We want a standard-size digital servo for the tail of model helicopters in the 500 to 700 class. Pilots want it fast: 1,200°/s running speed at 6 V, which is 0.05 s for 60°. At the same voltage it should stall at 0.49 N m and hold 0.16 N m for as long as a flight lasts, in summer air up to 40 °C. It takes ordinary receiver pulses with neutral at 1,520 µs and turns 180° in all. People use horns as short as 10 mm, so expect up to 49 N sideways on the output. Please keep it to 55 g with its lead.

It has to drop into existing frames: an opening of 41 × 21 mm, four 4.5 mm holes on 49 × 10 mm, and the output on the long centreline, 10 mm from the middle of the opening. There's 32 mm of room below the mounting face and 18 mm above it. Horns have the usual 25-tooth spline, 5.9 mm across, and a 3 mm screw. The receiver's regulator gives 4.8 to 6.0 V and 3 A at peak, and it can't take current back. The lead should be about 300 mm long with the standard three-way 2.54 mm plug. Dust has to stay out of the output; nobody expects it to be waterproof.

Plan for 30,000 a year. We're a plastics moulder with a small assembly line. Our gear cutting stops at module 0.3, and our smallest reamer is 2 mm.

**Design reasoning**

**1. What the loads ask for**

- A pull of 49 N on a 10 mm horn is the 0.49 N m stall torque. The shaft therefore sees full torque and full side load together.
- 1,200°/s is 200 rpm. The lasting load is a third of stall, so heat in the motor decides that one, and tooth strength decides stall.

**2. A motor and ratio chosen for both speed and torque**

- I take a coreless 16 × 18 mm motor: 19,000 rpm at 6 V, 1.9 ohm, 3.0 mN m/A. An iron-cored motor is sturdier, but its heavier rotor is slow to reverse, and a tail servo reverses all the time.
- Behind lead and bridge it draws about 2.9 A at stall, which gives 2.9 × 3.0 = 8.7 mN m.
- Speed allows a ratio of at most 19,000 × 6 / 1,200 = 95. Torque, with 0.69 efficiency and 0.01 N m of seal drag, needs at least 0.50 / (0.0087 × 0.69) = 83.
- I choose 92:1. It gives about 0.54 N m, and the current limit trims that to 0.49.

**3. Four stages folded onto two pins**

- Three stages would need fewer parts. The last can be 3.4:1 at most in this width, which leaves 5.2:1 for each of the others. A 13-tooth pinion would then drive 68 teeth, 20.4 mm across at module 0.3, in a body 20.2 mm wide. Eleven teeth would fit, but leave under 0.4 mm of metal round the motor's 2 mm shaft.
- So there are four stages: 15:48, 13:50, 15:33 and 10:34.
- In a straight row their centres add up to 3 × 9.45 + 11.0 = 39.4 mm, longer than the gear room. Gears 1 and 3 therefore share a centre pin, and gear 2 turns directly above the motor pinion. Motor and output are then 20.45 mm apart.
- Gear 2 is a hollow drum over a small tower on the deck. The tower covers the motor pinion and carries the end pin.
- The motor stands upright. Laid across, its 18 mm exceeds the 17.8 mm room; laid lengthwise, it would need a right-angle gear stage.

**4. Teeth that carry 58 N in plastic**

- At stall the output teeth carry 0.49 N m / 8.5 mm = 58 N. With module 0.5, 4.4 mm width and a form factor of about 0.5, the root stress is 58 / (4.4 × 0.5 × 0.5) = 53 MPa. Gear 1's small pinion comes out higher: 11.8 / (1.2 × 0.3 × 0.5) = 66 MPa.
- Acetal yields at about 65 MPa cold and 45 MPa at 60 °C, so gear 1's pinion would be at its limit cold, and hot even the output teeth would pass it. Steel gears would cure this, but the four would come to some 16 g instead of 2.7 g, which takes the servo past 55 g. So they are moulded in PEEK, which yields at about 100 MPa cold and 80 MPa at 60 °C. It costs more, needs a hotter mould and rubs harder than acetal, so its wear and the 0.69 efficiency have to be tested.
- The three loaded stages have 25° teeth for broad roots. The first stage has 20° teeth and module 0.3, our finest hob.
- The motor pinion is brass, because it turns fastest and is pressed onto a steel shaft.
- The pins are hardened 1.5 mm needle rollers. The last mesh pushes the centre pin with 58 / cos 25° = 64 N near the middle of a 9.8 mm span: 64 × 5.3 × 4.5 / 9.8 = 156 N mm, or about 470 MPa. Soft wire would bend.

**5. Holding the output against the horn's pull**

- Two 6 × 10 × 2.5 mm ball bearings stand 9.3 mm apart, centre to centre. With 49 N at mid-spline, the upper one carries 49 × 14.5 / 9.3 = 76 N from the horn alone. A plain plastic bore would wear there, and the wear would show as play at the tail.
- The upper bearing sits in the top case, which also has the ears, so most of the horn's pull goes straight to the frame.
- The lower bearing sits inside the output gear, on a hollow spigot of the deck. The potentiometer's shaft passes up through the spigot and reads the output directly. A geared sensor would add its own backlash.
- Each bearing is pressed by its outer ring into crush ribs and slips on by its inner ring, so no pressing force goes through the balls.
- A 6 × 1 mm O-ring above the upper bearing is there to keep dust out. Its 1.0 mm cord sits in a gap of (7.55 − 5.9) / 2 = 0.83 mm.

**6. Stops and braking**

- A tab under the output gear meets two ribs on the deck at ±95°. The controller goes to ±90°.
- The ribs are no buffers. With an estimated rotor inertia of 0.6 g cm², the motor holds ½ × 6×10⁻⁸ × 1,930² = 0.11 J at speed, so the controller has to brake in time.
- It brakes by shorting the motor, because the regulator can't take current back. From full speed that takes about 1,200 × 6×10⁻⁸ × 1.9 / 0.003² = 15° of output, three times the gap before the stops, so braking has to start well inside the travel. This is to be tested at both ends.

**7. Three case parts, one set of four screws**

- All three are PBT with 30 % glass, moulded. It is stiff and hardly swells with moisture, so gear centres stay put. Milled aluminium would add about 9 g and a lot of machine time at 30,000 a year.
- The middle case holds the motor, potentiometer, both pins and the lower bearing. The top case fits its lip through crush ribs and stays on by itself until the screws go in.
- Four 1.8 × 30 mm screws run from below through the cover and middle case, and thread about 6 mm into the top case.
- The board lies flat under the motor, where the full 17.2 × 30.6 mm is free. The motor's tags solder straight into it, and a film on the motor's end keeps solder off the can.
- The flat lead leaves low at the output end through a rubber grommet, after a slack arch that keeps pulls off the solder joints.

**How the pieces are made**

- Case parts: injection moulded with 0.5° draft on the outer walls.
- Four gears: injection moulded in PEEK. The 1.53 mm bores of the first three are below our smallest reamer, so core pins must form them to size.
- Control board: two-layer FR4, with its parts placed and reflowed.
- Motor pinion: turned, reamed at 2.0 mm, then hobbed on its bore.
- Grommet: moulded rubber. Potentiometer strap: stamped spring steel. Label and motor film: die-cut PET.
- Bought: motor, potentiometer, bearings, pins, O-ring, screws, connectors and lead.

**Order of assembly**

1. Press both pins into the deck.
2. Deck down: fit the potentiometer and its strap, then the motor with its pinion and film on.
3. Deck up: fit the motor screws, grease, gear 1, gear 2 and the output gear with its bearing. Gear 3 goes last because it overlaps its neighbours.
4. Push on the top case with O-ring, bearing and label in place.
5. Deck down: plug in the sensor, press in the board with its lead and grommet, and solder the motor's tags.
6. Write the program, set neutral and stall current, then fit the cover and screws.

For service, the four screws free the cover. The board lifts out once the two tags are unsoldered.

**Check against the brief**

- Speed 1,200°/s at 6 V: not shown. Without load, 19,000 / 92 = 206 rpm against 200 leaves 3 % for a drag that is only estimated, so the running speed has to be measured. If it falls short, the ratio has to come down, and the new winding then needs less than the 1.5 ohm worked out below, which has no torque to spare. A 60° step from rest takes longer than 0.05 s.
- Stall 0.49 N m: to be tested from cold. The motor reaches it, and the 66 MPa in gear 1's pinion stays under PEEK's yield, cold and at 60 °C. Constant reversals tire the teeth, though, and a hot motor may warm them further, so tooth fatigue and gear temperature have to be measured; if they don't allow 66 MPa, this mesh must be wider than 1.2 mm. Missed hot: at 125 °C the winding draws only 6 / (1.9 × 1.41 + 0.17) = 2.1 A, which gives 0.39 N m. A crash can strip teeth; the brief names no shock load, so that has to be asked for and the teeth sized to it.
- Lasting 0.16 N m at 40 °C: missed. At the 0.69 efficiency of poor grease the winding takes 0.89 A, about 1.5 W cold; at an estimated 50 K/W, and with copper's rise in resistance, it would reach about 154 °C against its limit of 125. With fresh grease, at about 0.78, it comes to about 122 °C. The motor needs a winding of at most 1.5 ohm at the same 3.0 mN m/A: 40 + 50 × 0.89² × 1.5 × 1.41 = 124 °C, and a hot stall gets 6 / (1.5 × 1.41 + 0.17 for lead and bridge) = 2.6 A, just what it needs. Both are too close for an estimated 50 K/W and 0.69, so they must be measured in 40 °C air. The motor's maker has to show that it fits the 4.3 mm of depth and 5 g still free, and the current limit must keep it under 3 A when cold. An endless stall in hot air would also overheat the motor as drawn. So the controller reckons the copper's heat from the current, for air at 40 °C, and brings a lasting stall down to 0.79 A before the copper reaches 125 °C: 40 + 50 × 0.79² × 1.9 × 1.41 = 124 °C. With poor grease that leaves 0.79 × 0.003 × 92 × 0.69 - 0.01 = 0.14 N m. With the new winding the limit can be 0.89 A. Either limit rests on the estimated 50 K/W and has to be corrected by the same measurement.
- 49 N sideways: met by the shaft in static strength. It bends with 49 × 5.2 / 20.4 = 12 MPa at the upper bearing; with 12 MPa of shear from the stall torque that makes √(12² + 3 × 12²) = 24 MPa, and about 29 MPa at the spline's 5.4 mm root, against PEEK's 80 at 60 °C. Fatigue at the sharp corners there isn't shown; if samples crack, they need radii. Whether the crush ribs keep that bearing centred is to be tested.
- Travel 180°: met, with 5° to spare at each end.
- Neutral at 1,520 µs: to be tested with the program.
- Mass 55 g: 50 g as drawn; to be weighed again with the new motor and the deeper case it may need.
- Opening 41 × 21 mm: the body is 40.3 × 20.2 mm. The grommet stands out 2.9 mm, so the lead's end must be tilted in first; to be tested in thick frames.
- Holes, output position and spline: met, with four 4.5 mm holes on 49 × 10 mm, the output 10 mm from the middle, and 25 teeth 5.9 mm across. The 3 mm horn screw has to be a thread-forming one, for a cored hole of 2.4 mm.
- Room: met as drawn, with 27.7 mm below the mounting face, screw heads included, and 16.1 mm above. A longer motor would take some of the 4.3 mm left below.
- 4.8 to 6.0 V and 3 A at peak: to be tested, especially in reversals.
- No current back to the regulator: to be tested.
- Lead and plug: met, with 300 mm of lead and three ways at 2.54 mm.
- Dust: to be tested. The case joints have no gaskets.
- 30,000 a year: to be tested. Gear bores, pin seats and journals must hold ±0.01 mm. That is demanding moulding, and the core pins will need tuning on first parts.
- Output backlash is about 0.9° by estimate. The brief sets no limit, so this stays open until we hear how much play the tail can take; less would need closer bores and thicker teeth.

I haven't put the 1.5 ohm winding into the model below. It holds up the release: without it, in hot air and with poor grease, the servo can hold only 0.14 N m for long, and the tail can give way.

design.py (build123d, millimetres) builds the pieces and their assembly, and ends with product, the parts list, where each made piece names the folder of its shop programs. Its other words: bodies: what moves as one, the first standing still; joins: how the copies of a body hold; joints: a tree, each at 0 in the pose drawn; stops: copies that meet at the end of a range; couples: gears, screws, belts and cables; cables: drawn only; order: each copy with the way it comes from, and how far; show: about six seconds of the product at work; yearly: how many are made in a year; spec: the ratings, loads, sizes and flows of such a product; drives: what moves each axis; tools: tool points with their payload; tolerances: datums, sizes and fits that matter, by piece. Part 1 of 2:

FILE: design.py
"""Standard-size digital servo: coreless motor, four plastic spur gears, 92:1, 0.49 N m at 6 V."""
from math import acos, atan, cos, degrees, pi, radians, sin, tan

from build123d import *


# ---------------------------------------------------------------- case
# Levels (names ending in _Z) count from the seam between middle case and top case.
LENGTH, WIDTH, CORNER_R = 40.3, 20.2, 1.2
DRAFT, SHUT_DRAFT = 0.5, 3.0  # on walls, and where steel shuts on steel
EDGE_R, LEAD_IN = 0.2, 0.3
ROOT_R = 0.3  # inside corners
SLIP, FIT, PLAY, ROOM = 0.01, 0.025, 0.05, 0.1  # a side: a slip fit on steel, a close fit, a locating fit and a free gap
END_PLAY = 0.2  # of the gears and the pins
CRUSH, CRUSH_R = 0.04, 0.3  # a crush rib stands so far into the part that it grips

COVER_H, MIDDLE_H, SEAM_BEVEL = 2.0, 20.5, 0.15
COVER_FLOOR, COVER_LIP_W = 1.1, 0.9
COVER_LIP_H, COVER_LEDGE_H, COVER_LEDGE_L = 1.3, 0.3, 33.4  # the lip is cut down to a ledge under the board
MIDDLE_WALL = 1.2
DECK_UNDER_Z = -0.7
DECK_Z, LIP_Z, LIP_W = 0.4, 1.3, 0.8

TOP_L, TOP_W = LENGTH - 0.2, WIDTH - 0.2
TOP_WALL = 0.85
LIP_SIZE = (TOP_W - 2 * (TOP_WALL + PLAY), TOP_L - 2 * (TOP_WALL + PLAY))
SKIRT_RIBS_X, SKIRT_RIBS_Y = 12.4, 32.4  # pitch of the crush ribs in the skirt's ends and sides, under the posts
SHOULDER_Z, STEP_Z, PLATFORM_Z, BOSS_Z, CROWN_Z = 12.0, 12.5, 14.0, 15.6, 16.0
STEP_INSET = 0.45
PLATFORM_W, PLATFORM_END_Y, BEVEL_W, END_BEVEL_W, BEVEL_H = 18.6, -15.1, 0.9, 1.4, 1.2
BOSS_D, BOSS_TOP_D, CROWN_D = 14.0, 11.4, 10.3
CEILING_Z, VAULT_Z = 11.0, 12.8
VAULT_W, VAULT_END_Y, VAULT_SLOPE = 17.2, -14.4, 35

# Ears: the standard servo pattern of four holes on 49 x 10
EAR_SPAN, EAR_W, EAR_Z, EAR_T, EAR_R = 54.6, 18.2, 3.7, 2.5, 0.8
MOUNT_X, MOUNT_Y, MOUNT_D, MOUNT_SLOT = 10.0, 49.0, 4.5, 2.6
RIB_SPAN, RIB_W, RIB_H, RIB_TIP_H = 50.0, 1.8, 1.1, 0.6

LABEL_W, LABEL_FROM_Y, LABEL_TO_Y, LABEL_HOLLOW_R = 15.0, -12.2, 3.0, 7.6
LABEL_R, LABEL_T, LABEL_SINK, LABEL_PLAY = 0.8, 0.3, 0.1, 0.15

SCREW_X, SCREW_Y = 15.1, 35.2
SCREW_D, SCREW_HEAD_D, SCREW_HEAD_H = 1.8, 3.4, 1.5  # a size under 2, so that the posts keep their wall
SCREW_L, SCREW_CLEAR_D, SCREW_PILOT_D = 30, 1.9, 1.5
POST_R, ROOM_CORNER_R = 2.0, 0.6

# ---------------------------------------------------------------- gear train
# (module, teeth, profile shift, pressure angle), each pinion with the wheel that it drives.
# The three loaded stages have the broad roots of 25 degree teeth, and shifts that load pinion and wheel alike.
MOTOR_PINION, WHEEL_1 = (0.3, 15, 0.3, 20), (0.3, 48, -0.3, 20)
PINION_1, WHEEL_2 = (0.3, 13, 0.15, 25), (0.3, 50, -0.15, 25)
PINION_2, WHEEL_3 = (0.4, 15, -0.075, 25), (0.4, 33, -0.3, 25)
PINION_3, WHEEL_4 = (0.5, 10, 0.2, 25), (0.5, 34, -0.2, 25)
DEDENDUM = {20: 1.25, 25: 1.2}  # in modules, by pressure angle
THINNING = 0.015  # each tooth is so much thinner; with the play of the bores, the output has 0.9 degrees of backlash


def centres(pinion, wheel):
    return pinion[0] * ((pinion[1] + wheel[1]) / 2 + pinion[2] + wheel[2])


def tip_r(gear):
    return gear[0] * (gear[1] / 2 + 1 + gear[2])


OUTPUT_Y = 10.0
CENTRE_Y = OUTPUT_Y - centres(PINION_3, WHEEL_4)
END_Y = CENTRE_Y - centres(PINION_2, WHEEL_3)
GEAR_ROOM = 0.3

PIN_D, PIN_TOP_Z = 1.5, 12.8
CENTRE_PIN_L, END_PIN_L = 15.8, 9.8  # DIN 5402 needle rollers
PIN_SEAT_D, PIN_SOCKET_D = 1.49, PIN_D  # pressed into the deck, line to line in the top case
GEAR_BORE, PIN_BOSS_D = 1.53, 3.2

GEAR_1_Z, WHEEL_1_T, PINION_1_H, GEAR_1_H = 0.8, 1.0, 2.7, 3.1
WEB_D, WEB_SINK = 11.6, 0.15
GEAR_2_Z, WHEEL_2_T, GEAR_2_H = 2.2, 1.2, 9.0
DRUM_D, DRUM_H = 10.2, 3.7
DRUM_WALL = 0.9
GEAR_3_Z, WHEEL_3_T, GEAR_3_H = GEAR_1_Z + GEAR_1_H, 2.5, 7.3
RECESS_D, RECESS_DEPTH = 5.4, 0.8

# Output gear, from the underside of its hub
OUTPUT_Z, HUB_D, HUB_H = 2.3, 12.2, 1.6
WHEEL_4_T, DISH_D, DISH_DEPTH, DISH_SLOPE = 4.4, 13.4, 1.2, 15
NECK_D, NECK_H, OUTPUT_H = 6.8, 9.1, 17.5
SPLINE_TEETH, SPLINE_D, SPLINE_ROOT_D, SPLINE_H, SPLINE_BEVEL = 25, 5.9, 5.4, 3.5, 35  # standard 25T servo horn spline
HORN_HOLE_D, HORN_MOUTH, HORN_HOLE_DEPTH = 2.4, 0.45, 9.0  # for a 3 mm horn screw
TRAVEL, COMMANDED = 95, 90  # to each side of neutral: to the stops, and as far as the controller goes
TAB_R, TAB_ANGLE = 8.5, 24
STOP_R, STOP_ANGLE, STOP_Z = 6.4, 24, 3.6

BEARING_BORE, BEARING_D, BEARING_W = 6.0, 10.0, 2.5  # MR106, the open type
JOURNAL_D = BEARING_BORE - 2 * SLIP  # each bearing is pressed by its outer ring and slips on by its inner ring
BEARING_RING_D, BEARING_RELIEF_D, BEARING_RELIEF, BEARING_RIBS = 7.3, 8.8, 0.3, 12
SEAL_CORD = 1.0  # O-ring 6 x 1
SEAL_LAND_D, SEAL_SEAT_D, SEAL_SEAT_H, SHAFT_HOLE_D = 5.9, 7.55, 1.2, 6.3
UPPER_BEARING_Z = OUTPUT_Z + NECK_H + END_PLAY
POCKET_Z = UPPER_BEARING_Z + BEARING_W
SPIGOT_Z = OUTPUT_Z + BEARING_W - ROOM

TOWER_D, TOWER_BORE, TOWER_FLAT = 7.8, 5.8, 1.85
TOWER_CEILING_Z, TOWER_Z = 2.2, 3.4

# ---------------------------------------------------------------- motor, sensor, board and lead
MOTOR_D, MOTOR_L, MOTOR_SHAFT_D = 16.0, 18.0, 2.0
MOTOR_PILOT_D, MOTOR_PILOT_H, MOTOR_TAIL_D, MOTOR_TAIL_H = 6.0, 0.6, 4.5, 1.2
MOTOR_HOLES, MOTOR_SCREW_D, MOTOR_SCREW_L, MOTOR_THREAD_L = 12.0, 1.6, 3, 3.0
MOTOR_SCREW_HEAD = (3.2, 1.3)  # ISO 7045 M1.6
MOTOR_TAGS, TAG_W, TAG_T, TAG_L = 11.0, 1.0, 0.3, 2.0
MOTOR_PINION_Z, MOTOR_PINION_H, MOTOR_PINION_BORE, KNURL_D = 0.2, 1.8, 2.0, 2.04
CRADLE_ANGLE, CRADLE_H, RIB_T = 110, 6.0, 0.9
INSULATOR_D, INSULATOR_T, INSULATOR_HOLE_D = 15.4, 0.25, 1.2

POT_D, POT_H, POT_BUSH_D, POT_BUSH_H = 10.0, 4.5, 4.5, 1.2
POT_SHAFT_D, POT_FLATS, POT_SHAFT_L, POT_FLATS_L = 3.0, 2.0, 9.2, 3.6
POT_TONGUE_W, POT_TONGUE_R, POT_LUG_R, POT_LUG_PITCH, POT_LUG_L = 6.0, 6.5, 5.8, 2.0, 2.0
POT_RING_H, POT_CLAMP = 2.5, 0.1
POT_RIB_PITCH, POT_CRUSH, POT_GRIP_L = 1.4, 0.025, 0.7  # ribs in the output gear, which slide on the shaft under a light push
POT_BACK_Z = DECK_UNDER_Z - POT_H
STRAP_W, STRAP_L, STRAP_T, STRAP_R = 4.4, 17.2, 0.5, 1.0
STRAP_HOLES, STRAP_HOLE_D, POT_SCREW_L = 13.6, 2.0, 4.5

BOARD_W, BOARD_L, BOARD_T, BOARD_R = 17.2, 30.6, 0.8, 1.0
BOARD_Z = -MIDDLE_H + COVER_LEDGE_H + END_PLAY
BOARD_TOP_Z = BOARD_Z + BOARD_T
BOARD_RIBS_Y, BOARD_RIB_REACH = (0.0, 13.6), 0.8
TAIL_HOLE_D, TAG_HOLE_D, LEAD_HOLE_D, LEAD_PAD_PITCH = 5.0, 1.3, 0.9, 1.9

# The sensor's connector: JST SH, three ways at 1.0
SOCKET_X, SOCKET_Y, SOCKET_PITCH = -5.75, 10.6, 1.0
SOCKET_W, SOCKET_L, SOCKET_H, SOCKET_FLOOR = 2.9, 5.0, 4.25, 1.3
HOUSING_W, HOUSING_L, HOUSING_H, HOUSING_KEY = 1.9, 4.0, 5.0, 0.4

CORE_D = 1.3
WIRE_D, WIRE_BEND_R, WIRE_LOOP = 0.6, 1.9, 5.0
NOTCH_W, NOTCH_H = 6.0, 3.0  # low enough for the servo to tilt into a frame's opening of 41
LEAD_Z = -MIDDLE_H + NOTCH_H / 2
GROMMET_Y = LENGTH / 2 - MIDDLE_WALL - PLAY
GROMMET_RIM, GROMMET_FLANGE_T, GROMMET_NOSE, GROMMET_TAPER = 0.5, 0.9, 2.0, 6
GROMMET_GRIP, GROMMET_SQUEEZE = 0.2, 0.4  # the slot is so much under the lead's size, and the cover presses the neck so much lower
LEAD_BEND_R, LEAD_RISE = 3 * CORE_D, 60  # the slack arch between grommet and board
LEAD_CREST_Y = GROMMET_Y - GROMMET_FLANGE_T - 2 * LEAD_BEND_R * sin(radians(LEAD_RISE))
LEAD_PADS_Y = round(LEAD_CREST_Y - LEAD_BEND_R, 2)
PLUG_W, PLUG_T, PLUG_L, PLUG_PITCH, PLUG_PIN = 7.9, 2.6, 14.0, 2.54, 0.8  # JR servo plug
LEAD_ARCH = ((34, 10.3, 0.28), (48, 11.4, -0.02), (64, 9.8, -0.17), (80, 6.0, -0.32))  # y, height over the floor, slope
PLUG_Y = 96.0  # 80 of the lead's 300 are laid out

COVER_AT = SCREW_HEAD_H
SEAM_AT = COVER_AT + COVER_H + MIDDLE_H
ON_BASE = (Align.CENTER, Align.CENTER, Align.MIN)
HANGING = (Align.CENTER, Align.CENTER, Align.MAX)


# ---------------------------------------------------------------- shared outlines
def lean(height, angle=DRAFT):
    return abs(height) * tan(radians(angle))


def level(z):
    return Plane.XY.offset(z)


def polar(r, angle):
    return r * cos(angle), r * sin(angle)


def screw_places():
    return GridLocations(SCREW_X, SCREW_Y, 2, 2)


def strap_places(y=0.0):
    return [(0, y + side * STRAP_HOLES / 2) for side in (-1, 1)]


def peg(d, root, tip, y=0.0, x=0.0, angle=DRAFT, mode=Mode.ADD):
    """A drafted boss or cored hole: d across at the level tip, wider at the level root."""
    radii = (d / 2 + lean(tip - root, angle), d / 2)
    with Locations((x, y, min(root, tip))):
        if angle:
            Cone(*(radii if tip > root else radii[::-1]), abs(tip - root), align=ON_BASE, mode=mode)
        else:
            Cylinder(d / 2, abs(tip - root), align=ON_BASE, mode=mode)


def mouth(d, z, into, y=0.0, x=0.0, size=LEAD_IN):
    """The lead-in of a hole that opens at the level z and runs up (into = 1) or down (-1)."""
    peg(d, z, z + into * size, y, x, 45, Mode.SUBTRACT)


def nose_outline(width, end_y, corner=0.0):
    """Square at the motor end, round about the output."""
    with BuildSketch() as outline:
        with Locations((0, (end_y + OUTPUT_Y) / 2)):
            Rectangle(width, OUTPUT_Y - end_y)
        if corner:
            fillet(outline.vertices().group_by(Axis.Y)[0], corner)
        with Locations((0, OUTPUT_Y)):
            Circle(width / 2)
    return outline.sketch


def room_outline(width, length, post_r=POST_R, corner=ROOM_CORNER_R):
    """The room inside a wall, less the four screw posts in its corners."""
    with BuildSketch() as outline:
        Rectangle(width, length)
        with GridLocations(SCREW_X + 2 * post_r, SCREW_Y + 2 * post_r, 2, 2):
            RectangleRounded(4 * post_r, 4 * post_r, post_r, mode=Mode.SUBTRACT)
        if corner:
            fillet(outline.vertices().filter_by(lambda v: abs(v.X) > width / 2 - FIT or abs(v.Y) > length / 2 - FIT), corner)
    return outline.sketch


def sector_outline(inner_r, outer_r, middle, angle):
    with BuildSketch() as outline:
        with BuildLine():
            outer = CenterArc((0, 0), outer_r, middle - angle / 2, angle)
            inner = CenterArc((0, 0), inner_r, middle - angle / 2, angle)
            Line(inner @ 0, outer @ 0)
            Line(inner @ 1, outer @ 1)
        make_face()
    return outline.sketch


def label_outline(margin=0.0):
    with BuildSketch() as outline:
        with Locations((0, (LABEL_FROM_Y + LABEL_TO_Y) / 2)):
            RectangleRounded(LABEL_W + 2 * margin, LABEL_TO_Y - LABEL_FROM_Y + 2 * margin, LABEL_R + margin)
        with Locations((0, OUTPUT_Y)):
            Circle(LABEL_HOLLOW_R - margin, mode=Mode.SUBTRACT)
    return outline.sketch


def gear_outline(gear):
    """Involute teeth with round roots; the first tooth points along +x."""
    module, teeth, shift, angle = gear
    alpha, pitch_r = radians(angle), module * teeth / 2
    base_r, root_r = pitch_r * cos(alpha), pitch_r + module * (shift - DEDENDUM[angle])
    foot_r = max(base_r, root_r + 0.3 * module)
    at_base = (module * (pi / 2 + 2 * shift * tan(alpha)) - THINNING) / (2 * pitch_r) + tan(alpha) - alpha
    radii = [foot_r + (tip_r(gear) - foot_r) * (k / 4) ** 1.5 for k in range(5)]
    flank = [(r, at_base - tan(acos(base_r / r)) + acos(base_r / r)) for r in radii]
    pitch = 2 * pi / teeth
    edges = []
    for k in range(teeth):
        rising = [polar(r, k * pitch - half) for r, half in flank]
        falling = [polar(r, k * pitch + half) for r, half in reversed(flank)]
        next_foot = polar(foot_r, (k + 1) * pitch - flank[0][1])
        edges += [
            Edge.make_spline(rising),
            Edge.make_line(rising[-1], falling[0]),
            Edge.make_spline(falling),
            Edge.make_three_point_arc(falling[-1], polar(root_r, (k + 0.5) * pitch), next_foot),
        ]
    return Face(Wire(edges))


def spline_outline():
    """25 vee teeth with flat crests and roots."""
    pitch = 2 * pi / SPLINE_TEETH
    tooth = ((SPLINE_ROOT_D, -0.4), (SPLINE_D, -0.12), (SPLINE_D, 0.12), (SPLINE_ROOT_D, 0.4))
    return Face(Wire.make_polygon([polar(d / 2, (k + share) * pitch) for k in range(SPLINE_TEETH) for d, share in tooth]))


def flats_outline(play=0.0):
    with BuildSketch() as outline:
        Circle(POT_SHAFT_D / 2 + 2 * play)
        Rectangle(2 * POT_SHAFT_D, POT_FLATS + 2 * play, mode=Mode.INTERSECT)
    return outline.sketch


def bearing_seat_outline():
    """A bore whose crush ribs grip a bearing's outer ring."""
    with BuildSketch() as outline:
        Circle(BEARING_D / 2 + FIT)
        with PolarLocations(BEARING_D / 2 - CRUSH + CRUSH_R, BEARING_RIBS):
            Circle(CRUSH_R, mode=Mode.SUBTRACT)
    return outline.sketch


def lead_slot_outline():
    with BuildSketch() as outline:
        SlotOverall(3 * CORE_D - GROMMET_GRIP, CORE_D - GROMMET_GRIP)
    return outline.sketch


def housing_outline(grip=0.0):
    """The sensor's plug; a rib on one side keys it."""
    with BuildSketch() as outline:
        Rectangle(HOUSING_W - grip, HOUSING_L - grip)
        with Locations((HOUSING_W / 2, 0)):
            Rectangle(HOUSING_KEY, SOCKET_PITCH)
    return outline.sketch


def edges_at(builder, z):
    return builder.edges().filter_by(lambda e: all(abs((e @ t).Z - z) < 1e-4 for t in (0, 0.5, 1)))


def rims_at(builder, z):
    return edges_at(builder, z).filter_by(lambda e: e.is_closed)


def sides_of(builder):
    """The upright faces of the feature just made."""
    return builder.faces(Select.LAST).filter_by(lambda f: abs(f.normal_at().Z) < 1e-4)


# ---------------------------------------------------------------- case parts
def make_top_case():
    """Gear cover with the ears and the output boss; it stands on its four posts, with its rim just clear of the seam at z = 0."""
    ear_top = EAR_Z + EAR_T
    with BuildPart() as case:
        # Skirt and upper wall lean away from the parting under the ears
        with BuildSketch(level(ROOM)):
            RectangleRounded(TOP_W, TOP_L, CORNER_R)
        extrude(amount=EAR_Z - ROOM)
        draft(sides_of(case), level(EAR_Z), -DRAFT)
        with BuildSketch(level(EAR_Z)):
            RectangleRounded(TOP_W, TOP_L, CORNER_R)
        extrude(amount=SHOULDER_Z - EAR_Z, taper=DRAFT)
        fillet(edges_at(case, SHOULDER_Z), EDGE_R)
        chamfer(edges_at(case, ROOM), EDGE_R / 2)

        # Step, bevelled platform, boss and crown
        with BuildSketch(level(SHOULDER_Z)):
            add(nose_outline(TOP_W - 2 * STEP_INSET, STEP_INSET - TOP_L / 2, CORNER_R - STEP_INSET))
        extrude(amount=STEP_Z - SHOULDER_Z)
        fillet(edges_at(case, STEP_Z), EDGE_R)
        with BuildSketch(level(STEP_Z)):
            add(nose_outline(PLATFORM_W, PLATFORM_END_Y))
        extrude(amount=PLATFORM_Z - BEVEL_H - STEP_Z)
        extrude(case.faces().sort_by(Axis.Z)[-1], amount=BEVEL_H, taper=degrees(atan(BEVEL_W / BEVEL_H)))
        with BuildSketch(Plane.YZ):
            Polygon((PLATFORM_END_Y, PLATFORM_Z - BEVEL_H), (PLATFORM_END_Y + END_BEVEL_W, PLATFORM_Z), (PLATFORM_END_Y, PLATFORM_Z), align=None)
        extrude(amount=PLATFORM_W / 2, both=True, mode=Mode.SUBTRACT)
        with Locations((0, OUTPUT_Y, PLATFORM_Z)):
            Cone(BOSS_D / 2, BOSS_TOP_D / 2, BOSS_Z - PLATFORM_Z, align=ON_BASE)
        with Locations((0, OUTPUT_Y, BOSS_Z)):
            Cylinder(CROWN_D / 2, CROWN_Z - BOSS_Z, align=ON_BASE)
        fillet(edges_at(case, CROWN_Z), EDGE_R)
        with BuildSketch(level(PLATFORM_Z)):
            add(label_outline(LABEL_PLAY))
        extrude(amount=-LABEL_SINK, mode=Mode.SUBTRACT)

        # Slotted ears, each with a rib that falls toward its tip
        with BuildPart() as ears:
            with BuildSketch(level(EAR_Z)):
                RectangleRounded(EAR_W, EAR_SPAN, EAR_R)
                with GridLocations(MOUNT_X, MOUNT_Y, 2, 2):
                    Circle(MOUNT_D / 2, mode=Mode.SUBTRACT)
                with GridLocations(MOUNT_X, EAR_SPAN, 2, 2):
                    Rectangle(MOUNT_SLOT, MOUNT_D, mode=Mode.SUBTRACT)
            extrude(amount=EAR_T, taper=DRAFT)
            fillet(edges_at(ears, ear_top), EDGE_R)
        with BuildPart() as ribs:
            with BuildSketch(level(ear_top)):
                SlotOverall(RIB_SPAN, RIB_W, rotation=90)
            fall = (RIB_H - RIB_TIP_H) / (RIB_SPAN - TOP_L)
            ridge = RIB_TIP_H + fall * RIB_SPAN
            extrude(amount=ridge + ROOM, taper=SHUT_DRAFT)
            with BuildSketch(Plane.YZ):
                foot = ridge / (2 * fall)
                Polygon((-foot, ear_top), (foot, ear_top), (0, ear_top + ridge), align=None)
            extrude(amount=RIB_W, both=True, mode=Mode.INTERSECT)
            fillet(ribs.edges().filter_by(lambda e: min(v.Z for v in e.vertices()) > ear_top + ROOM and max(abs(v.Y) for v in e.vertices()) > RIB_W), LEAD_IN)

        # Gear room, with a screw post in each corner
        inside = (TOP_W - 2 * TOP_WALL, TOP_L - 2 * TOP_WALL)
        with BuildSketch():
            RectangleRounded(*inside, CORNER_R - TOP_WALL + EDGE_R)
        extrude(amount=LIP_Z, taper=DRAFT, mode=Mode.SUBTRACT)
        with BuildPart(mode=Mode.SUBTRACT) as gear_room:
            with BuildSketch():
                add(room_outline(*inside))
            extrude(amount=CEILING_Z)
            draft(sides_of(gear_room), Plane.XY, DRAFT)
            fillet(edges_at(gear_room, CEILING_Z), EDGE_R)
        wheel_top = OUTPUT_Z + HUB_H + WHEEL_4_T
        peg(2 * tip_r(WHEEL_4) + GEAR_ROOM, LIP_Z, wheel_top + 2 * GEAR_ROOM, OUTPUT_Y, mode=Mode.SUBTRACT)
        with BuildSketch(level(CEILING_Z)):
            add(nose_outline(VAULT_W, VAULT_END_Y, POST_R))
        extrude(amount=VAULT_Z - CEILING_Z, taper=VAULT_SLOPE, mode=Mode.SUBTRACT)
        for place in screw_places():
            x, y, _ = place.position
            peg(SCREW_PILOT_D - 2 * lean(CEILING_Z), LIP_Z, CEILING_Z - TOP_WALL, y, x, mode=Mode.SUBTRACT)
            mouth(SCREW_PILOT_D - EDGE_R, LIP_Z, 1, y, x)

        # Crush ribs in the skirt, which set this case on the deck's lip without play and hold it until the screws are in
        across, along = (size + 2 * (CRUSH_R - CRUSH - lean(LIP_Z / 2)) for size in LIP_SIZE)
        for place in [*GridLocations(across, SKIRT_RIBS_Y, 2, 2), *GridLocations(SKIRT_RIBS_X, along, 2, 2)]:
            x, y, _ = place.position
            peg(2 * CRUSH_R, LIP_Z, DECK_Z + EDGE_R, y, x, angle=0.0)
            peg(2 * (CRUSH_R - ROOM), DECK_Z + EDGE_R, DECK_Z, y, x, angle=degrees(atan(ROOM / EDGE_R)))

        # Sockets for both pins; their bosses keep the gears down
        for y, gear_top in ((CENTRE_Y, GEAR_3_Z + GEAR_3_H - RECESS_DEPTH), (END_Y, GEAR_2_Z + GEAR_2_H)):
            peg(2 * POST_R, VAULT_Z, gear_top + END_PLAY, y, angle=SHUT_DRAFT)
            peg(PIN_SOCKET_D, gear_top, PIN_TOP_Z + END_PLAY, y, angle=0.0, mode=Mode.SUBTRACT)
            mouth(PIN_SOCKET_D, gear_top + END_PLAY, 1, y)

        # Ribbed seat for the upper bearing, and the O-ring's seat above it
        peg(HUB_D, VAULT_Z, UPPER_BEARING_Z + ROOM, OUTPUT_Y, angle=SHUT_DRAFT)
        with BuildSketch(level(UPPER_BEARING_Z)):
            with Locations((0, OUTPUT_Y)):
                add(bearing_seat_outline())
        extrude(amount=BEARING_W, mode=Mode.SUBTRACT)
        with Locations((0, OUTPUT_Y, UPPER_BEARING_Z)):
            Cylinder(SEAL_SEAT_D / 2, BEARING_W + SEAL_SEAT_H, align=ON_BASE, mode=Mode.SUBTRACT)
            Cylinder(SHAFT_HOLE_D / 2, CROWN_Z, align=ON_BASE, mode=Mode.SUBTRACT)
        mouth(BEARING_D - 3 * CRUSH, UPPER_BEARING_Z + ROOM, 1, OUTPUT_Y)
        mouth(SEAL_SEAT_D, POCKET_Z, 1, OUTPUT_Y, size=EDGE_R)
    return case.part


def make_middle_case():
    """Motor and board housing with the gear deck; z = 0 is the seam under the top case."""
    room = (WIDTH - 2 * MIDDLE_WALL, LENGTH - 2 * MIDDLE_WALL)
    drum_ceiling = GEAR_2_Z + DRUM_H - DRUM_WALL
    with BuildPart() as case:
        with BuildSketch(level(-MIDDLE_H)):
            RectangleRounded(WIDTH, LENGTH, CORNER_R)
        extrude(amount=MIDDLE_H, taper=DRAFT)
        fillet(edges_at(case, 0), EDGE_R)

        # Deck, with the lip that locates the top case
        with BuildSketch():
            RectangleRounded(*LIP_SIZE, CORNER_R / 2)
        extrude(amount=LIP_Z, taper=DRAFT)
        chamfer(edges_at(case, LIP_Z), EDGE_R)
        with BuildSketch(level(DECK_Z)):
            add(room_outline(*(size - 2 * LIP_W for size in LIP_SIZE)))
        extrude(amount=LIP_Z, mode=Mode.SUBTRACT)

        # Room for motor and board, with a screw tube in each corner
        with BuildPart(mode=Mode.SUBTRACT) as motor_room:
            with BuildSketch(level(-MIDDLE_H)):
                add(room_outline(*room))
            extrude(amount=MIDDLE_H + DECK_UNDER_Z)
            draft(sides_of(motor_room), level(-MIDDLE_H), DRAFT)
            fillet(edges_at(motor_room, DECK_UNDER_Z), ROOT_R)
        for place in screw_places():
            x, y, _ = place.position
            peg(SCREW_CLEAR_D, -MIDDLE_H, LIP_Z, y, x, mode=Mode.SUBTRACT)

        # Ribs that the board lies against; a crush rib on each, and one on each screw tube, grip the board's four edges
        with BuildPart(mode=Mode.PRIVATE) as rib:
            with BuildSketch(level(BOARD_TOP_Z)):
                Rectangle(2 * BOARD_RIB_REACH, RIB_T)
            extrude(amount=DECK_UNDER_Z - BOARD_TOP_Z)
            draft(sides_of(rib), level(BOARD_TOP_Z), -DRAFT)
            with BuildSketch(level(BOARD_TOP_Z)):
                SlotOverall(room[0] - BOARD_W + 2 * CRUSH, 2 * CRUSH_R)
            extrude(amount=-BOARD_T - ROOM)
            chamfer(edges_at(rib, BOARD_Z - ROOM), EDGE_R)
        with Locations(*[(side * room[0] / 2, y) for side in (-1, 1) for y in BOARD_RIBS_Y]):
            add(rib.part)
        for place in GridLocations(SCREW_X - 2 * CRUSH_R, BOARD_L + 2 * (CRUSH_R - CRUSH), 2, 2):
            x, y, _ = place.position
            peg(2 * CRUSH_R, DECK_UNDER_Z, BOARD_Z, y, x)
            peg(2 * ROOM, BOARD_Z, BOARD_Z - EDGE_R, y, x, angle=45)

        # Cradle round the motor, and in it the boss of the centre pin
        cradle_r = MOTOR_D / 2 + ROOM + PLAY
        with BuildPart() as cradle:
            with BuildSketch(level(DECK_UNDER_Z - CRADLE_H)):
                with Locations((0, END_Y)):
                    add(sector_outline(cradle_r, cradle_r + RIB_T, 90, CRADLE_ANGLE))
            extrude(amount=CRADLE_H)
            draft(sides_of(cradle), level(DECK_UNDER_Z - CRADLE_H), -DRAFT)
        with BuildPart():
            peg(PIN_BOSS_D, DECK_UNDER_Z, PIN_TOP_Z - CENTRE_PIN_L - RIB_T, CENTRE_Y)
            peg(2 * (cradle_r + EDGE_R), DECK_UNDER_Z - CRADLE_H, DECK_UNDER_Z, END_Y, mode=Mode.SUBTRACT)

        # Notched ring for the potentiometer, between two bosses that end short of its back, so that the strap clamps it
        with BuildPart():
            peg(POT_D + 2 * (ROOM + RIB_T), DECK_UNDER_Z, DECK_UNDER_Z - POT_RING_H, OUTPUT_Y)
            with BuildSketch(level(POT_BACK_Z + POT_CLAMP)):
                with Locations((0, OUTPUT_Y)):
                    SlotCenterToCenter(STRAP_HOLES, PIN_BOSS_D, rotation=90)
                    Rectangle(PIN_BOSS_D, LENGTH / 2 - OUTPUT_Y - MIDDLE_WALL, align=(Align.CENTER, Align.MIN))
            extrude(amount=POT_H - POT_CLAMP, taper=-DRAFT)
            peg(POT_D + 2 * ROOM, POT_BACK_Z, DECK_UNDER_Z, OUTPUT_Y, mode=Mode.SUBTRACT)
            with Locations((POT_D / 2, OUTPUT_Y, DECK_UNDER_Z)):
                Box(POT_D, POT_TONGUE_W + 2 * PLAY, POT_H, align=HANGING, mode=Mode.SUBTRACT)
        for x, y in strap_places(OUTPUT_Y):
            peg(SCREW_PILOT_D - 2 * lean(POT_H), POT_BACK_Z, DECK_UNDER_Z + EDGE_R, y, x, mode=Mode.SUBTRACT)
            mouth(SCREW_PILOT_D - EDGE_R, POT_BACK_Z + POT_CLAMP, 1, y, x)

        # Tower over the motor pinion, open toward gear 1
        with BuildPart():
            peg(TOWER_D, DECK_Z, TOWER_Z, END_Y)
            with Locations(Location((0, END_Y + TOWER_FLAT, DECK_Z), (SHUT_DRAFT, 0, 0))):
                Box(2 * TOWER_D, TOWER_D, 2 * TOWER_D, align=(Align.CENTER, Align.MIN, Align.CENTER), mode=Mode.SUBTRACT)
            peg(PIN_BOSS_D, TOWER_Z, drum_ceiling, END_Y)
        peg(TOWER_BORE, DECK_Z, TOWER_CEILING_Z, END_Y, mode=Mode.SUBTRACT)
        with Locations((0, END_Y, DECK_UNDER_Z)):
            Cylinder(MOTOR_PILOT_D / 2 + SLIP, DECK_Z - DECK_UNDER_Z, align=ON_BASE, mode=Mode.SUBTRACT)
            with GridLocations(MOTOR_HOLES, 0, 2, 1):
                Cylinder(MOTOR_SCREW_D / 2 + ROOM, DECK_Z - DECK_UNDER_Z, align=ON_BASE, mode=Mode.SUBTRACT)
        mouth(MOTOR_PILOT_D + 2 * SLIP, DECK_UNDER_Z, 1, END_Y, size=EDGE_R)

        # Blind seats that the two pins are pressed into
        peg(PIN_BOSS_D, DECK_Z, GEAR_1_Z, CENTRE_Y)
        for y, top, length in ((CENTRE_Y, GEAR_1_Z, CENTRE_PIN_L), (END_Y, drum_ceiling, END_PIN_L)):
            peg(PIN_SEAT_D, top, PIN_TOP_Z - length, y, angle=0.0, mode=Mode.SUBTRACT)
            mouth(PIN_SEAT_D, top, -1, y, size=EDGE_R)

        # Hollow spigot for the lower bearing
        peg(NECK_D, DECK_Z, OUTPUT_Z, OUTPUT_Y)
        peg(JOURNAL_D, OUTPUT_Z, SPIGOT_Z, OUTPUT_Y, angle=0.0)
        chamfer(edges_at(case, SPIGOT_Z), LEAD_IN)
        peg(POT_SHAFT_D + 2 * EDGE_R, DECK_UNDER_Z, SPIGOT_Z, OUTPUT_Y, mode=Mode.SUBTRACT)
        peg(POT_BUSH_D + 2 * PLAY, DECK_UNDER_Z, DECK_Z + EDGE_R, OUTPUT_Y, mode=Mode.SUBTRACT)
        mouth(POT_BUSH_D + 2 * PLAY, DECK_UNDER_Z, 1, OUTPUT_Y)

        # Travel stops
        with BuildSketch(level(DECK_Z)):
            with Locations((0, OUTPUT_Y)):
                for side in (-1, 1):
                    middle = 90 + side * (TRAVEL + (TAB_ANGLE + STOP_ANGLE) / 2)
                    add(sector_outline(STOP_R, tip_r(WHEEL_4), middle, STOP_ANGLE))
        extrude(amount=STOP_Z - DECK_Z)

        # Notch for the grommet
        with BuildSketch(Plane.XZ.offset(-LENGTH / 2)):
            with Locations((0, LEAD_Z)):
                Trapezoid(NOTCH_W + 2 * lean(NOTCH_H, SHUT_DRAFT), NOTCH_H, 90 - SHUT_DRAFT)
        extrude(amount=2 * MIDDLE_WALL, mode=Mode.SUBTRACT)
    return case.part


def make_bottom_cover():
    """Shallow lid; its lip enters the middle case at both ends before the grommet is touched, and backs the board between; z = 0 is its underside."""
    lip = (WIDTH - 2 * (MIDDLE_WALL + ROOM), LENGTH - 2 * (MIDDLE_WALL + ROOM))
    with BuildPart() as cover:
        with BuildSketch():
            RectangleRounded(WIDTH, LENGTH, CORNER_R)
        extrude(amount=COVER_H)
        draft(sides_of(cover), level(COVER_H), -DRAFT)
        fillet(edges_at(cover, 0), EDGE_R)
        chamfer(edges_at(cover, COVER_H), SEAM_BEVEL)

        # Lip and hollow
        with BuildSketch(level(COVER_H)):
            add(room_outline(*lip, POST_R + ROOM))
        extrude(amount=COVER_LIP_H)
        draft(sides_of(cover), level(COVER_H), SHUT_DRAFT)
        chamfer(edges_at(cover, COVER_H + COVER_LIP_H), EDGE_R)
        with BuildSketch(level(COVER_FLOOR)):
            add(room_outline(*(size - 2 * COVER_LIP_W for size in lip), POST_R + ROOM + COVER_LIP_W, 0.0))
        extrude(amount=COVER_H + COVER_LIP_H, mode=Mode.SUBTRACT)
        fillet(edges_at(cover, COVER_FLOOR), ROOT_R)
        with Locations((0, 0, COVER_H + COVER_LEDGE_H)):
            Box(WIDTH, COVER_LEDGE_L, COVER_LIP_H, align=ON_BASE, mode=Mode.SUBTRACT)

        # Room for the grommet's inner flange
        with Locations((0, LENGTH / 2 - MIDDLE_WALL, COVER_FLOOR)):
            Box(NOTCH_W + 2 * (GROMMET_RIM + EDGE_R), 2 * COVER_H, COVER_H + COVER_LIP_H, align=(Align.CENTER, Align.MAX, Align.MIN), mode=Mode.SUBTRACT)
        with screw_places():
            Cylinder(SCREW_CLEAR_D / 2 + ROOM, COVER_H, align=ON_BASE, mode=Mode.SUBTRACT)
    return cover.part


def make_label():
    """Self-adhesive film in a shallow recess of the platform."""
    with BuildPart() as label:
        extrude(label_outline(), amount=LABEL_T)
    return label.part


def make_grommet():
    """Strain relief, stretched over the flat lead and bonded to it; drawn unsqueezed; y = 0 is the face of the inner flange."""
    groove = MIDDLE_WALL + PLAY
    flange = (NOTCH_W + 2 * GROMMET_RIM, NOTCH_H + 2 * GROMMET_RIM)
    with BuildPart() as grommet:
        with BuildSketch(Plane.XZ, Plane.XZ.offset(-groove - GROMMET_FLANGE_T)):
            RectangleRounded(*flange, GROMMET_RIM)
        extrude(amount=GROMMET_FLANGE_T)
        with BuildSketch(Plane.XZ):
            Rectangle(NOTCH_W, NOTCH_H + GROMMET_SQUEEZE)
        extrude(amount=-groove)
        with BuildSketch(Plane.XZ.offset(-groove - GROMMET_FLANGE_T)):
            SlotOverall(NOTCH_W + GROMMET_RIM, NOTCH_H + GROMMET_RIM)
        extrude(amount=-GROMMET_NOSE, taper=GROMMET_TAPER)
        with BuildSketch(Plane.XZ):
            add(lead_slot_outline())
        extrude(amount=NOTCH_W, both=True, mode=Mode.SUBTRACT)
    return grommet.part


def make_potentiometer_strap():
    """Lies across the potentiometer's back, with a screw on each side."""
    with BuildPart() as strap:
        with BuildSketch():
            RectangleRounded(STRAP_W, STRAP_L, STRAP_R)
            with Locations(*strap_places()):
                Circle(STRAP_HOLE_D / 2, mode=Mode.SUBTRACT)
        extrude(amount=STRAP_T)
    return strap.part


def make_motor_insulator():
    """Self-adhesive film on the motor's end, which keeps solder and copper off the can."""
    with BuildPart() as insulator:
        with BuildSketch():
            Circle(INSULATOR_D / 2)
            Circle(TAIL_HOLE_D / 2, mode=Mode.SUBTRACT)
            with GridLocations(MOTOR_TAGS, 0, 2, 1):
                Circle(INSULATOR_HOLE_D / 2, mode=Mode.SUBTRACT)
        extrude(amount=INSULATOR_T)
    return insulator.part


# ---------------------------------------------------------------- gears
def bore_gear(bottom, top):
    peg(GEAR_BORE, bottom, top, angle=0.0, mode=Mode.SUBTRACT)
    mouth(GEAR_BORE, bottom, 1, size=EDGE_R)


def make_motor_pinion():
    with BuildPart() as pinion:
        extrude(gear_outline(MOTOR_PINION), amount=MOTOR_PINION_H)
        Cylinder(MOTOR_PINION_BORE / 2, MOTOR_PINION_H, align=ON_BASE, mode=Mode.SUBTRACT)
        mouth(MOTOR_PINION_BORE, 0, 1, size=EDGE_R)
    return pinion.part


def make_first_gear():
    with BuildPart() as gear:
        extrude(gear_outline(WHEEL_1), amount=WHEEL_1_T)
        peg(WEB_D, WHEEL_1_T, WHEEL_1_T - WEB_SINK, angle=45, mode=Mode.SUBTRACT)
        extrude(gear_outline(PINION_1), amount=PINION_1_H)
        peg(PIN_BOSS_D, PINION_1_H, GEAR_1_H, angle=0.0)  # the collar that gear 3 runs on
        bore_gear(0, GEAR_1_H)
    return gear.part


def make_second_gear():
    with BuildPart() as gear:
        extrude(gear_outline(WHEEL_2), amount=WHEEL_2_T)
        peg(DRUM_D, WHEEL_2_T, DRUM_H)
        fillet(edges_at(gear, DRUM_H) + rims_at(gear, WHEEL_2_T), ROOT_R)
        extrude(gear_outline(PINION_2), amount=GEAR_2_H)
        peg(DRUM_D - 2 * DRUM_WALL, 0, DRUM_H - DRUM_WALL, mode=Mode.SUBTRACT)
        fillet(rims_at(gear, DRUM_H - DRUM_WALL), ROOT_R)
        bore_gear(DRUM_H - DRUM_WALL, GEAR_2_H)
    return gear.part


def make_third_gear():
    with BuildPart() as gear:
        extrude(gear_outline(PINION_3), amount=GEAR_3_H)
        with BuildSketch(level(GEAR_3_H - WHEEL_3_T)):
            add(gear_outline(WHEEL_3))
        extrude(amount=WHEEL_3_T)
        peg(RECESS_D, GEAR_3_H, GEAR_3_H - RECESS_DEPTH, angle=SHUT_DRAFT, mode=Mode.SUBTRACT)
        fillet(rims_at(gear, GEAR_3_H - RECESS_DEPTH), ROOT_R)
        bore_gear(0, GEAR_3_H)
    return gear.part


def make_output_gear():
    """Gear, shaft and spline in one; the stop tab points along +x."""
    wheel_top, journal_top = HUB_H + WHEEL_4_T, OUTPUT_H - SPLINE_H
    shaft_tip = DECK_UNDER_Z + POT_SHAFT_L - OUTPUT_Z
    ribs_from, socket_top = shaft_tip - LEAD_IN - POT_GRIP_L, shaft_tip + 2 * EDGE_R
    with BuildPart() as gear:
        with BuildSketch(level(HUB_H)):
            add(gear_outline(WHEEL_4))
        extrude(amount=WHEEL_4_T)
        peg(DISH_D, wheel_top, wheel_top - DISH_DEPTH, angle=DISH_SLOPE, mode=Mode.SUBTRACT)

        # Neck, journal, land for the O-ring and spline
        peg(NECK_D, wheel_top - DISH_DEPTH, NECK_H)
        fillet(edges_at(gear, wheel_top - DISH_DEPTH), 2 * ROOT_R)
        peg(JOURNAL_D, NECK_H, NECK_H + BEARING_W, angle=0.0)
        peg(SEAL_LAND_D, NECK_H + BEARING_W, journal_top)
        chamfer(edges_at(gear, journal_top), LEAD_IN / 2)
        with BuildPart():
            with BuildSketch(level(journal_top - LEAD_IN)):
                add(spline_outline())
            extrude(amount=SPLINE_H + LEAD_IN, taper=DRAFT)
            peg(SPLINE_ROOT_D - 2 * LEAD_IN, 0, OUTPUT_H, angle=SPLINE_BEVEL, mode=Mode.INTERSECT)
        peg(HORN_HOLE_D - 2 * lean(HORN_HOLE_DEPTH), OUTPUT_H, OUTPUT_H - HORN_HOLE_DEPTH, mode=Mode.SUBTRACT)
        mouth(HORN_HOLE_D - EDGE_R, OUTPUT_H, -1, size=HORN_MOUTH)

        # Hub with the stop tab and the lower bearing's ribbed seat
        with BuildSketch():
            Circle(HUB_D / 2)
            add(sector_outline(BEARING_D / 2, TAB_R, 0, TAB_ANGLE))
        extrude(amount=HUB_H)
        extrude(bearing_seat_outline(), amount=BEARING_W, mode=Mode.SUBTRACT)
        Cylinder(BEARING_RELIEF_D / 2, BEARING_W + BEARING_RELIEF, align=ON_BASE, mode=Mode.SUBTRACT)
        mouth(BEARING_D - 3 * CRUSH, 0, 1)

        # Socket that slips over the potentiometer's flats
        extrude(flats_outline(PLAY), amount=socket_top, mode=Mode.SUBTRACT)
        with Locations((0, 0, ribs_from)):
            with GridLocations(POT_RIB_PITCH, POT_FLATS + 2 * (CRUSH_R - POT_CRUSH), 2, 2):
                Cylinder(CRUSH_R, socket_top - ribs_from, align=ON_BASE)
        with BuildSketch(level(BEARING_W + BEARING_RELIEF)):
            add(flats_outline(LEAD_IN))
        extrude(amount=2 * LEAD_IN, taper=45, mode=Mode.SUBTRACT)
    return gear.part


# ---------------------------------------------------------------- board
TAG_HOLES = [(side * MOTOR_TAGS / 2, END_Y) for side in (-1, 1)]
LEAD_HOLES = [(k * LEAD_PAD_PITCH, LEAD_PADS_Y) for k in (-1, 0, 1)]


def board_outline():
    with BuildSketch() as outline:
        RectangleRounded(BOARD_W, BOARD_L, BOARD_R)
        with Locations((0, END_Y)):
            Circle(TAIL_HOLE_D / 2, mode=Mode.SUBTRACT)
    return outline.sketch


def make_control_board():
    """Controller and current-limited H-bridge; it lies between the screw tubes."""
    with BuildPart() as board:
        extrude(board_outline(), amount=BOARD_T)
        for holes, d in ((TAG_HOLES, TAG_HOLE_D), (LEAD_HOLES, LEAD_HOLE_D)):
            with Locations(*holes):
                Hole(d / 2)
    return board.part

# ---------------------------------------------------------------- bought parts
def make_motor():
    """z = 0 is the mounting face."""
    with BuildPart() as motor:
        Cylinder(MOTOR_D / 2, MOTOR_L, align=HANGING)
        chamfer(motor.edges().filter_by(GeomType.CIRCLE), LEAD_IN)
        Cylinder(MOTOR_PILOT_D / 2, MOTOR_PILOT_H, align=ON_BASE)
        with Locations((0, 0, -MOTOR_L)):
            Cylinder(MOTOR_TAIL_D / 2, MOTOR_TAIL_H, align=HANGING)
            with GridLocations(MOTOR_TAGS, 0, 2, 1):
                Box(TAG_T, TAG_W, TAG_L, align=HANGING)
        with GridLocations(MOTOR_HOLES, 0, 2, 1):
            Cylinder(MOTOR_SCREW_D / 2, MOTOR_THREAD_L, align=HANGING, mode=Mode.SUBTRACT)
        Cylinder(MOTOR_SHAFT_D / 2 + FIT, 2 * MOTOR_L, mode=Mode.SUBTRACT)
    return motor.part


def make_motor_shaft():
    seat = MOTOR_PINION_Z - DECK_UNDER_Z
    with BuildPart() as shaft:
        peg(MOTOR_SHAFT_D, -MOTOR_L, seat, angle=0.0)
        peg(KNURL_D, seat, seat + MOTOR_PINION_H, angle=0.0)
        chamfer(shaft.edges().sort_by(Axis.Z)[-1], ROOM)
    return shaft.part


def make_potentiometer():
    """z = 0 is the face that lies on the deck; the tongue with the lugs points along +x."""
    with BuildPart() as pot:
        with BuildSketch():
            Circle(POT_D / 2)
            Rectangle(POT_TONGUE_R, POT_TONGUE_W, align=(Align.MIN, Align.CENTER))
        extrude(amount=-POT_H)
        Cylinder(POT_BUSH_D / 2, POT_BUSH_H, align=ON_BASE)
        with Locations((POT_LUG_R, 0, -POT_H)):
            with GridLocations(0, POT_LUG_PITCH, 1, 3):
                Box(TAG_T, TAG_W, POT_LUG_L, align=HANGING)
        Cylinder(POT_SHAFT_D / 2 + FIT, 2 * (POT_H - RIB_T), mode=Mode.SUBTRACT)
    return pot.part


def make_potentiometer_shaft():
    with BuildPart() as shaft:
        peg(POT_SHAFT_D, RIB_T - POT_H, POT_SHAFT_L - POT_FLATS_L, angle=0.0)
        extrude(flats_outline(), amount=POT_SHAFT_L)
        chamfer(edges_at(shaft, POT_SHAFT_L), LEAD_IN)
    return shaft.part


def make_sensor_socket():
    with BuildPart() as socket:
        Box(SOCKET_W, SOCKET_L, SOCKET_H, align=ON_BASE)
        with BuildSketch(level(SOCKET_FLOOR)):
            add(housing_outline(CRUSH))
        extrude(amount=SOCKET_H, mode=Mode.SUBTRACT)
    return socket.part


def make_sensor_plug():
    with BuildPart() as plug:
        extrude(housing_outline(), amount=HOUSING_H)
        chamfer(edges_at(plug, 0), ROOM)
        with Locations((0, 0, HOUSING_H)):
            with GridLocations(0, SOCKET_PITCH, 1, 3):
                Box(WIRE_D + EDGE_R, WIRE_D + EDGE_R, HOUSING_H / 3, align=HANGING, mode=Mode.SUBTRACT)
    return plug.part


def make_bearing_ring(bore, outside):
    with BuildPart() as ring:
        Cylinder(outside / 2, BEARING_W, align=ON_BASE)
        Hole(bore / 2)
        chamfer(ring.edges().filter_by(GeomType.CIRCLE), ROOM)
    return ring.part


def make_inner_ring():
    return make_bearing_ring(BEARING_BORE, BEARING_RING_D)


def make_outer_ring():  # with the balls and their cage
    return make_bearing_ring(BEARING_RING_D + ROOM, BEARING_D)


def make_shaft_seal():
    with BuildPart() as seal:
        Torus((BEARING_BORE + SEAL_CORD) / 2, SEAL_CORD / 2)
    return seal.part


def make_pin(length):
    with BuildPart() as pin:
        Cylinder(PIN_D / 2, length, align=ON_BASE)
        chamfer(pin.edges().filter_by(GeomType.CIRCLE), PIN_D / 10)
    return pin.part


def make_screw(d, length, head_d, head_h, point):
    """Pan head with a cross recess; z = 0 is the face that bears."""
    with BuildPart() as screw:
        Cylinder(head_d / 2, head_h, align=ON_BASE)
        fillet(edges_at(screw, head_h), 0.45 * head_h)
        Cylinder(d / 2, length, align=HANGING)
        chamfer(edges_at(screw, -length), point)
        with BuildSketch(Plane.XZ, Plane.YZ):
            Polygon((-d / 2, head_h), (-d / 6, head_h / 3), (d / 6, head_h / 3), (d / 2, head_h), align=None)
        extrude(amount=d / 8, both=True, mode=Mode.SUBTRACT)
    return screw.part


def make_plug():
    """Three sockets at 2.54; two bevelled corners key it; the lead enters at y = 0."""
    with BuildPart() as plug:
        Box(PLUG_W, PLUG_L, PLUG_T, align=(Align.CENTER, Align.MIN, Align.CENTER))
        chamfer(plug.edges().filter_by(Axis.Y).group_by(Axis.Z)[-1], PLUG_T / 4)
        with GridLocations(PLUG_PITCH, 0, 3, 1):
            Box(CORE_D + EDGE_R, PLUG_T, CORE_D + EDGE_R, mode=Mode.SUBTRACT)
            with Locations((0, PLUG_L)):
                Box(PLUG_PIN, PLUG_L, PLUG_PIN, mode=Mode.SUBTRACT)
            with Locations((0, 0.7 * PLUG_L, PLUG_T / 2)):
                Box(CORE_D, PLUG_T, PLUG_PIN, mode=Mode.SUBTRACT)
    return plug.part


# ---------------------------------------------------------------- assembly
def on_axis(y, z, turn=0.0, x=0.0):
    return Location((x, y, SEAM_AT + z), (0, 0, turn))


def meshing(wheel_turn, toward, pinion, wheel):
    """The turn at which a pinion meshes with its wheel, from which it lies in the direction toward."""
    return (toward + 180 + 180 / pinion[1] - (wheel_turn - toward) * wheel[1] / pinion[1]) % 360


OUTPUT_TURN = 90
GEAR_3_TURN = meshing(OUTPUT_TURN, -90, PINION_3, WHEEL_4)
GEAR_2_TURN = meshing(GEAR_3_TURN, -90, PINION_2, WHEEL_3)
GEAR_1_TURN = meshing(GEAR_2_TURN, 90, PINION_1, WHEEL_2)
MOTOR_TURN = meshing(GEAR_1_TURN, -90, MOTOR_PINION, WHEEL_1)

if __name__ == "__main__":
    inner_ring, outer_ring = make_inner_ring(), make_outer_ring()
    case_screw = make_screw(SCREW_D, SCREW_L, SCREW_HEAD_D, SCREW_HEAD_H, SCREW_D / 3)
    motor_screw = make_screw(MOTOR_SCREW_D, MOTOR_SCREW_L, *MOTOR_SCREW_HEAD, EDGE_R)
    pot_screw = make_screw(SCREW_D, POT_SCREW_L, SCREW_HEAD_D, SCREW_HEAD_H, SCREW_D / 3)
    from_below = Rot(180, 0, 0)
    assembly = Compound(children=[
        on_axis(0, 0) * make_middle_case(),  # Middle case-1
        on_axis(0, 0) * make_top_case(),  # Top case-1
        Location((0, 0, COVER_AT)) * make_bottom_cover(),  # Bottom cover-1
        on_axis(0, PLATFORM_Z - LABEL_SINK) * make_label(),  # Label-1
        *[Pos(0, 0, COVER_AT) * place * from_below * case_screw for place in screw_places()],  # Case screw
        on_axis(END_Y, DECK_UNDER_Z) * make_motor(),  # Motor-1
        on_axis(END_Y, DECK_UNDER_Z) * make_motor_shaft(),  # Motor shaft-1
        on_axis(END_Y, DECK_UNDER_Z - MOTOR_L - INSULATOR_T) * make_motor_insulator(),  # Motor insulator-1
        on_axis(END_Y, MOTOR_PINION_Z, MOTOR_TURN) * make_motor_pinion(),  # Motor pinion-1
        *[on_axis(END_Y, DECK_Z, x=side * MOTOR_HOLES / 2) * motor_screw for side in (-1, 1)],  # Motor screw, thread lock
        on_axis(CENTRE_Y, PIN_TOP_Z - CENTRE_PIN_L) * make_pin(CENTRE_PIN_L),  # Centre pin-1
        on_axis(END_Y, PIN_TOP_Z - END_PIN_L) * make_pin(END_PIN_L),  # End pin-1
        on_axis(CENTRE_Y, GEAR_1_Z, GEAR_1_TURN) * make_first_gear(),  # First gear-1
        on_axis(END_Y, GEAR_2_Z, GEAR_2_TURN) * make_second_gear(),  # Second gear-1
        on_axis(CENTRE_Y, GEAR_3_Z, GEAR_3_TURN) * make_third_gear(),  # Third gear-1
        on_axis(OUTPUT_Y, OUTPUT_Z, OUTPUT_TURN) * make_output_gear(),  # Output gear-1
        *[on_axis(OUTPUT_Y, z) * inner_ring for z in (OUTPUT_Z, UPPER_BEARING_Z)],  # Bearing inner ring
        *[on_axis(OUTPUT_Y, z) * outer_ring for z in (OUTPUT_Z, UPPER_BEARING_Z)],  # Bearing outer ring
        on_axis(OUTPUT_Y, POCKET_Z + SEAL_SEAT_H - SEAL_CORD / 2) * make_shaft_seal(),  # Shaft seal-1
        on_axis(OUTPUT_Y, DECK_UNDER_Z) * make_potentiometer(),  # Potentiometer-1
        on_axis(OUTPUT_Y, DECK_UNDER_Z, OUTPUT_TURN) * make_potentiometer_shaft(),  # Potentiometer shaft-1
        on_axis(OUTPUT_Y, POT_BACK_Z - STRAP_T) * make_potentiometer_strap(),  # Potentiometer strap-1
        *[on_axis(y, POT_BACK_Z - STRAP_T) * from_below * pot_screw for _, y in strap_places(OUTPUT_Y)],  # Potentiometer screw
        on_axis(0, BOARD_Z) * make_control_board(),  # Control board-1
        on_axis(SOCKET_Y, BOARD_TOP_Z, x=SOCKET_X) * make_sensor_socket(),  # Sensor socket-1
        on_axis(SOCKET_Y, BOARD_TOP_Z + SOCKET_FLOOR, x=SOCKET_X) * make_sensor_plug(),  # Sensor plug-1
        on_axis(GROMMET_Y, LEAD_Z) * make_grommet(),  # Grommet-1
        Location((0, PLUG_Y, PLUG_T / 2)) * make_plug(),  # Plug-1
    ])

UP, DOWN, ALONG = [0, 0, 1], [0, 0, -1], [0, 1, 0]
MOTOR = "coreless DC motor 16 x 18, 6 V, 19000 rpm, 1.9 ohm, 3.0 mN m/A, winding for 125 C"
POTENTIOMETER = "servo potentiometer 5 kohm, 10 mm, 220 degrees"
BEARING = "ball bearing MR106 6x10x2.5, open, greased"
POST_FACE = [(SCREW_X - POST_R - SCREW_D / 2) / 2, -SCREW_Y / 2, LIP_Z]


def hinge(name, y, **more):
    return {"name": name, "type": "hinge", "on": "case", "moves": name, "at": [0, y, SEAM_AT + DECK_Z], "axis": UP, **more}


def stage(follows, drive, pinion, wheel, between):
    return {"follows": follows, "drive": drive, "ratio": -wheel[1] / pinion[1], "between": between}


def lead_core(k, colour):
    """One core of the flat lead: up from its hole in the board, over a slack arch, and through the grommet to the plug."""
    x, z = k * CORE_D, SEAM_AT + LEAD_Z
    run, rise = polar(LEAD_BEND_R, radians(90 - LEAD_RISE))
    return {"d": CORE_D, "finish": colour + " plastic", "through": [
        ["case", [k * LEAD_PAD_PITCH, LEAD_PADS_Y, SEAM_AT + BOARD_TOP_Z], UP],
        ["case", [k * (LEAD_PAD_PITCH + CORE_D) / 2, LEAD_CREST_Y, z + LEAD_BEND_R], ALONG],
        ["case", [x, LEAD_CREST_Y + run, z + rise], [0, rise, -run]],
        ["case", [x, GROMMET_Y - GROMMET_FLANGE_T, z], ALONG],
        ["case", [x, LENGTH / 2 + GROMMET_FLANGE_T + GROMMET_NOSE, z], ALONG],
        *[["case", [x, y, height], [0, 1, slope]] for y, height, slope in LEAD_ARCH],
        ["case", [k * PLUG_PITCH, PLUG_Y + PLUG_T / 2, PLUG_T / 2], ALONG],
    ]}


def sensor_wire(k, colour):
    """From a lug of the potentiometer to its plug, with a loop long enough to plug it in while the board is outside the case."""
    r, across = WIRE_BEND_R, [-1, 0, 0]
    lug_y, plug_y = OUTPUT_Y + k * POT_LUG_PITCH, SOCKET_Y + k * SOCKET_PITCH
    top = SEAM_AT + POT_BACK_Z - POT_LUG_L
    low, high = top - WIRE_LOOP, top - r / 2
    return {"d": WIRE_D, "finish": colour + " plastic", "through": [
        ["case", [POT_LUG_R, lug_y, top], DOWN],
        ["case", [POT_LUG_R, lug_y, low], DOWN],
        ["case", [POT_LUG_R - r, lug_y, low - r], across],
        *[["case", [POT_LUG_R - 2 * r, lug_y, z], UP] for z in (low, high - r)],
        ["case", [POT_LUG_R - 3 * r, lug_y, high], across],
        ["case", [SOCKET_X + r, plug_y, high], across],
        ["case", [SOCKET_X, plug_y, high - r], DOWN],
        ["case", [SOCKET_X, plug_y, SEAM_AT + BOARD_TOP_Z + SOCKET_FLOOR + HOUSING_H], DOWN],
    ]}


def seat(at, position=None, band=0.01):
    """A bore or journal that a ground core pin or insert of the mould holds to its size."""
    return {"at": at, "size": [-band, band], **({"position": position} if position else {})}


def face(at, band=0.03):
    return {"at": at, "place": band}


def gear_bands(bore_z, lower, upper):
    """The bore, and the length between the two faces that the gear runs on; each face is (radius, level)."""
    return {"general": "ISO 2768-fH", "datums": [[lower[0], 0, lower[1]], [GEAR_BORE / 2, 0, bore_z]],
            "features": [seat([0, 0, bore_z]), face([upper[0], 0, upper[1]])]}


THRUST_R = (PIN_BOSS_D / 2 + PIN_D / 2 + LEAD_IN) / 2
SHOULDER_R = (NECK_D + JOURNAL_D) / 4
RING_R = (BEARING_D + BEARING_RELIEF_D) / 4
SEAT_POSITION, RIBBED_BAND = 0.04, 0.05  # crush ribs take up the wider band

product = {
    "name": "Standard-size digital servo with coreless motor and plastic gears",
    "yearly": 30000,
    "pieces": {
        "Top case": {"folder": "top_case", "material": "PBT-GF30", "finish": "black plastic"},
        "Middle case": {"folder": "middle_case", "material": "PBT-GF30", "finish": "black plastic"},
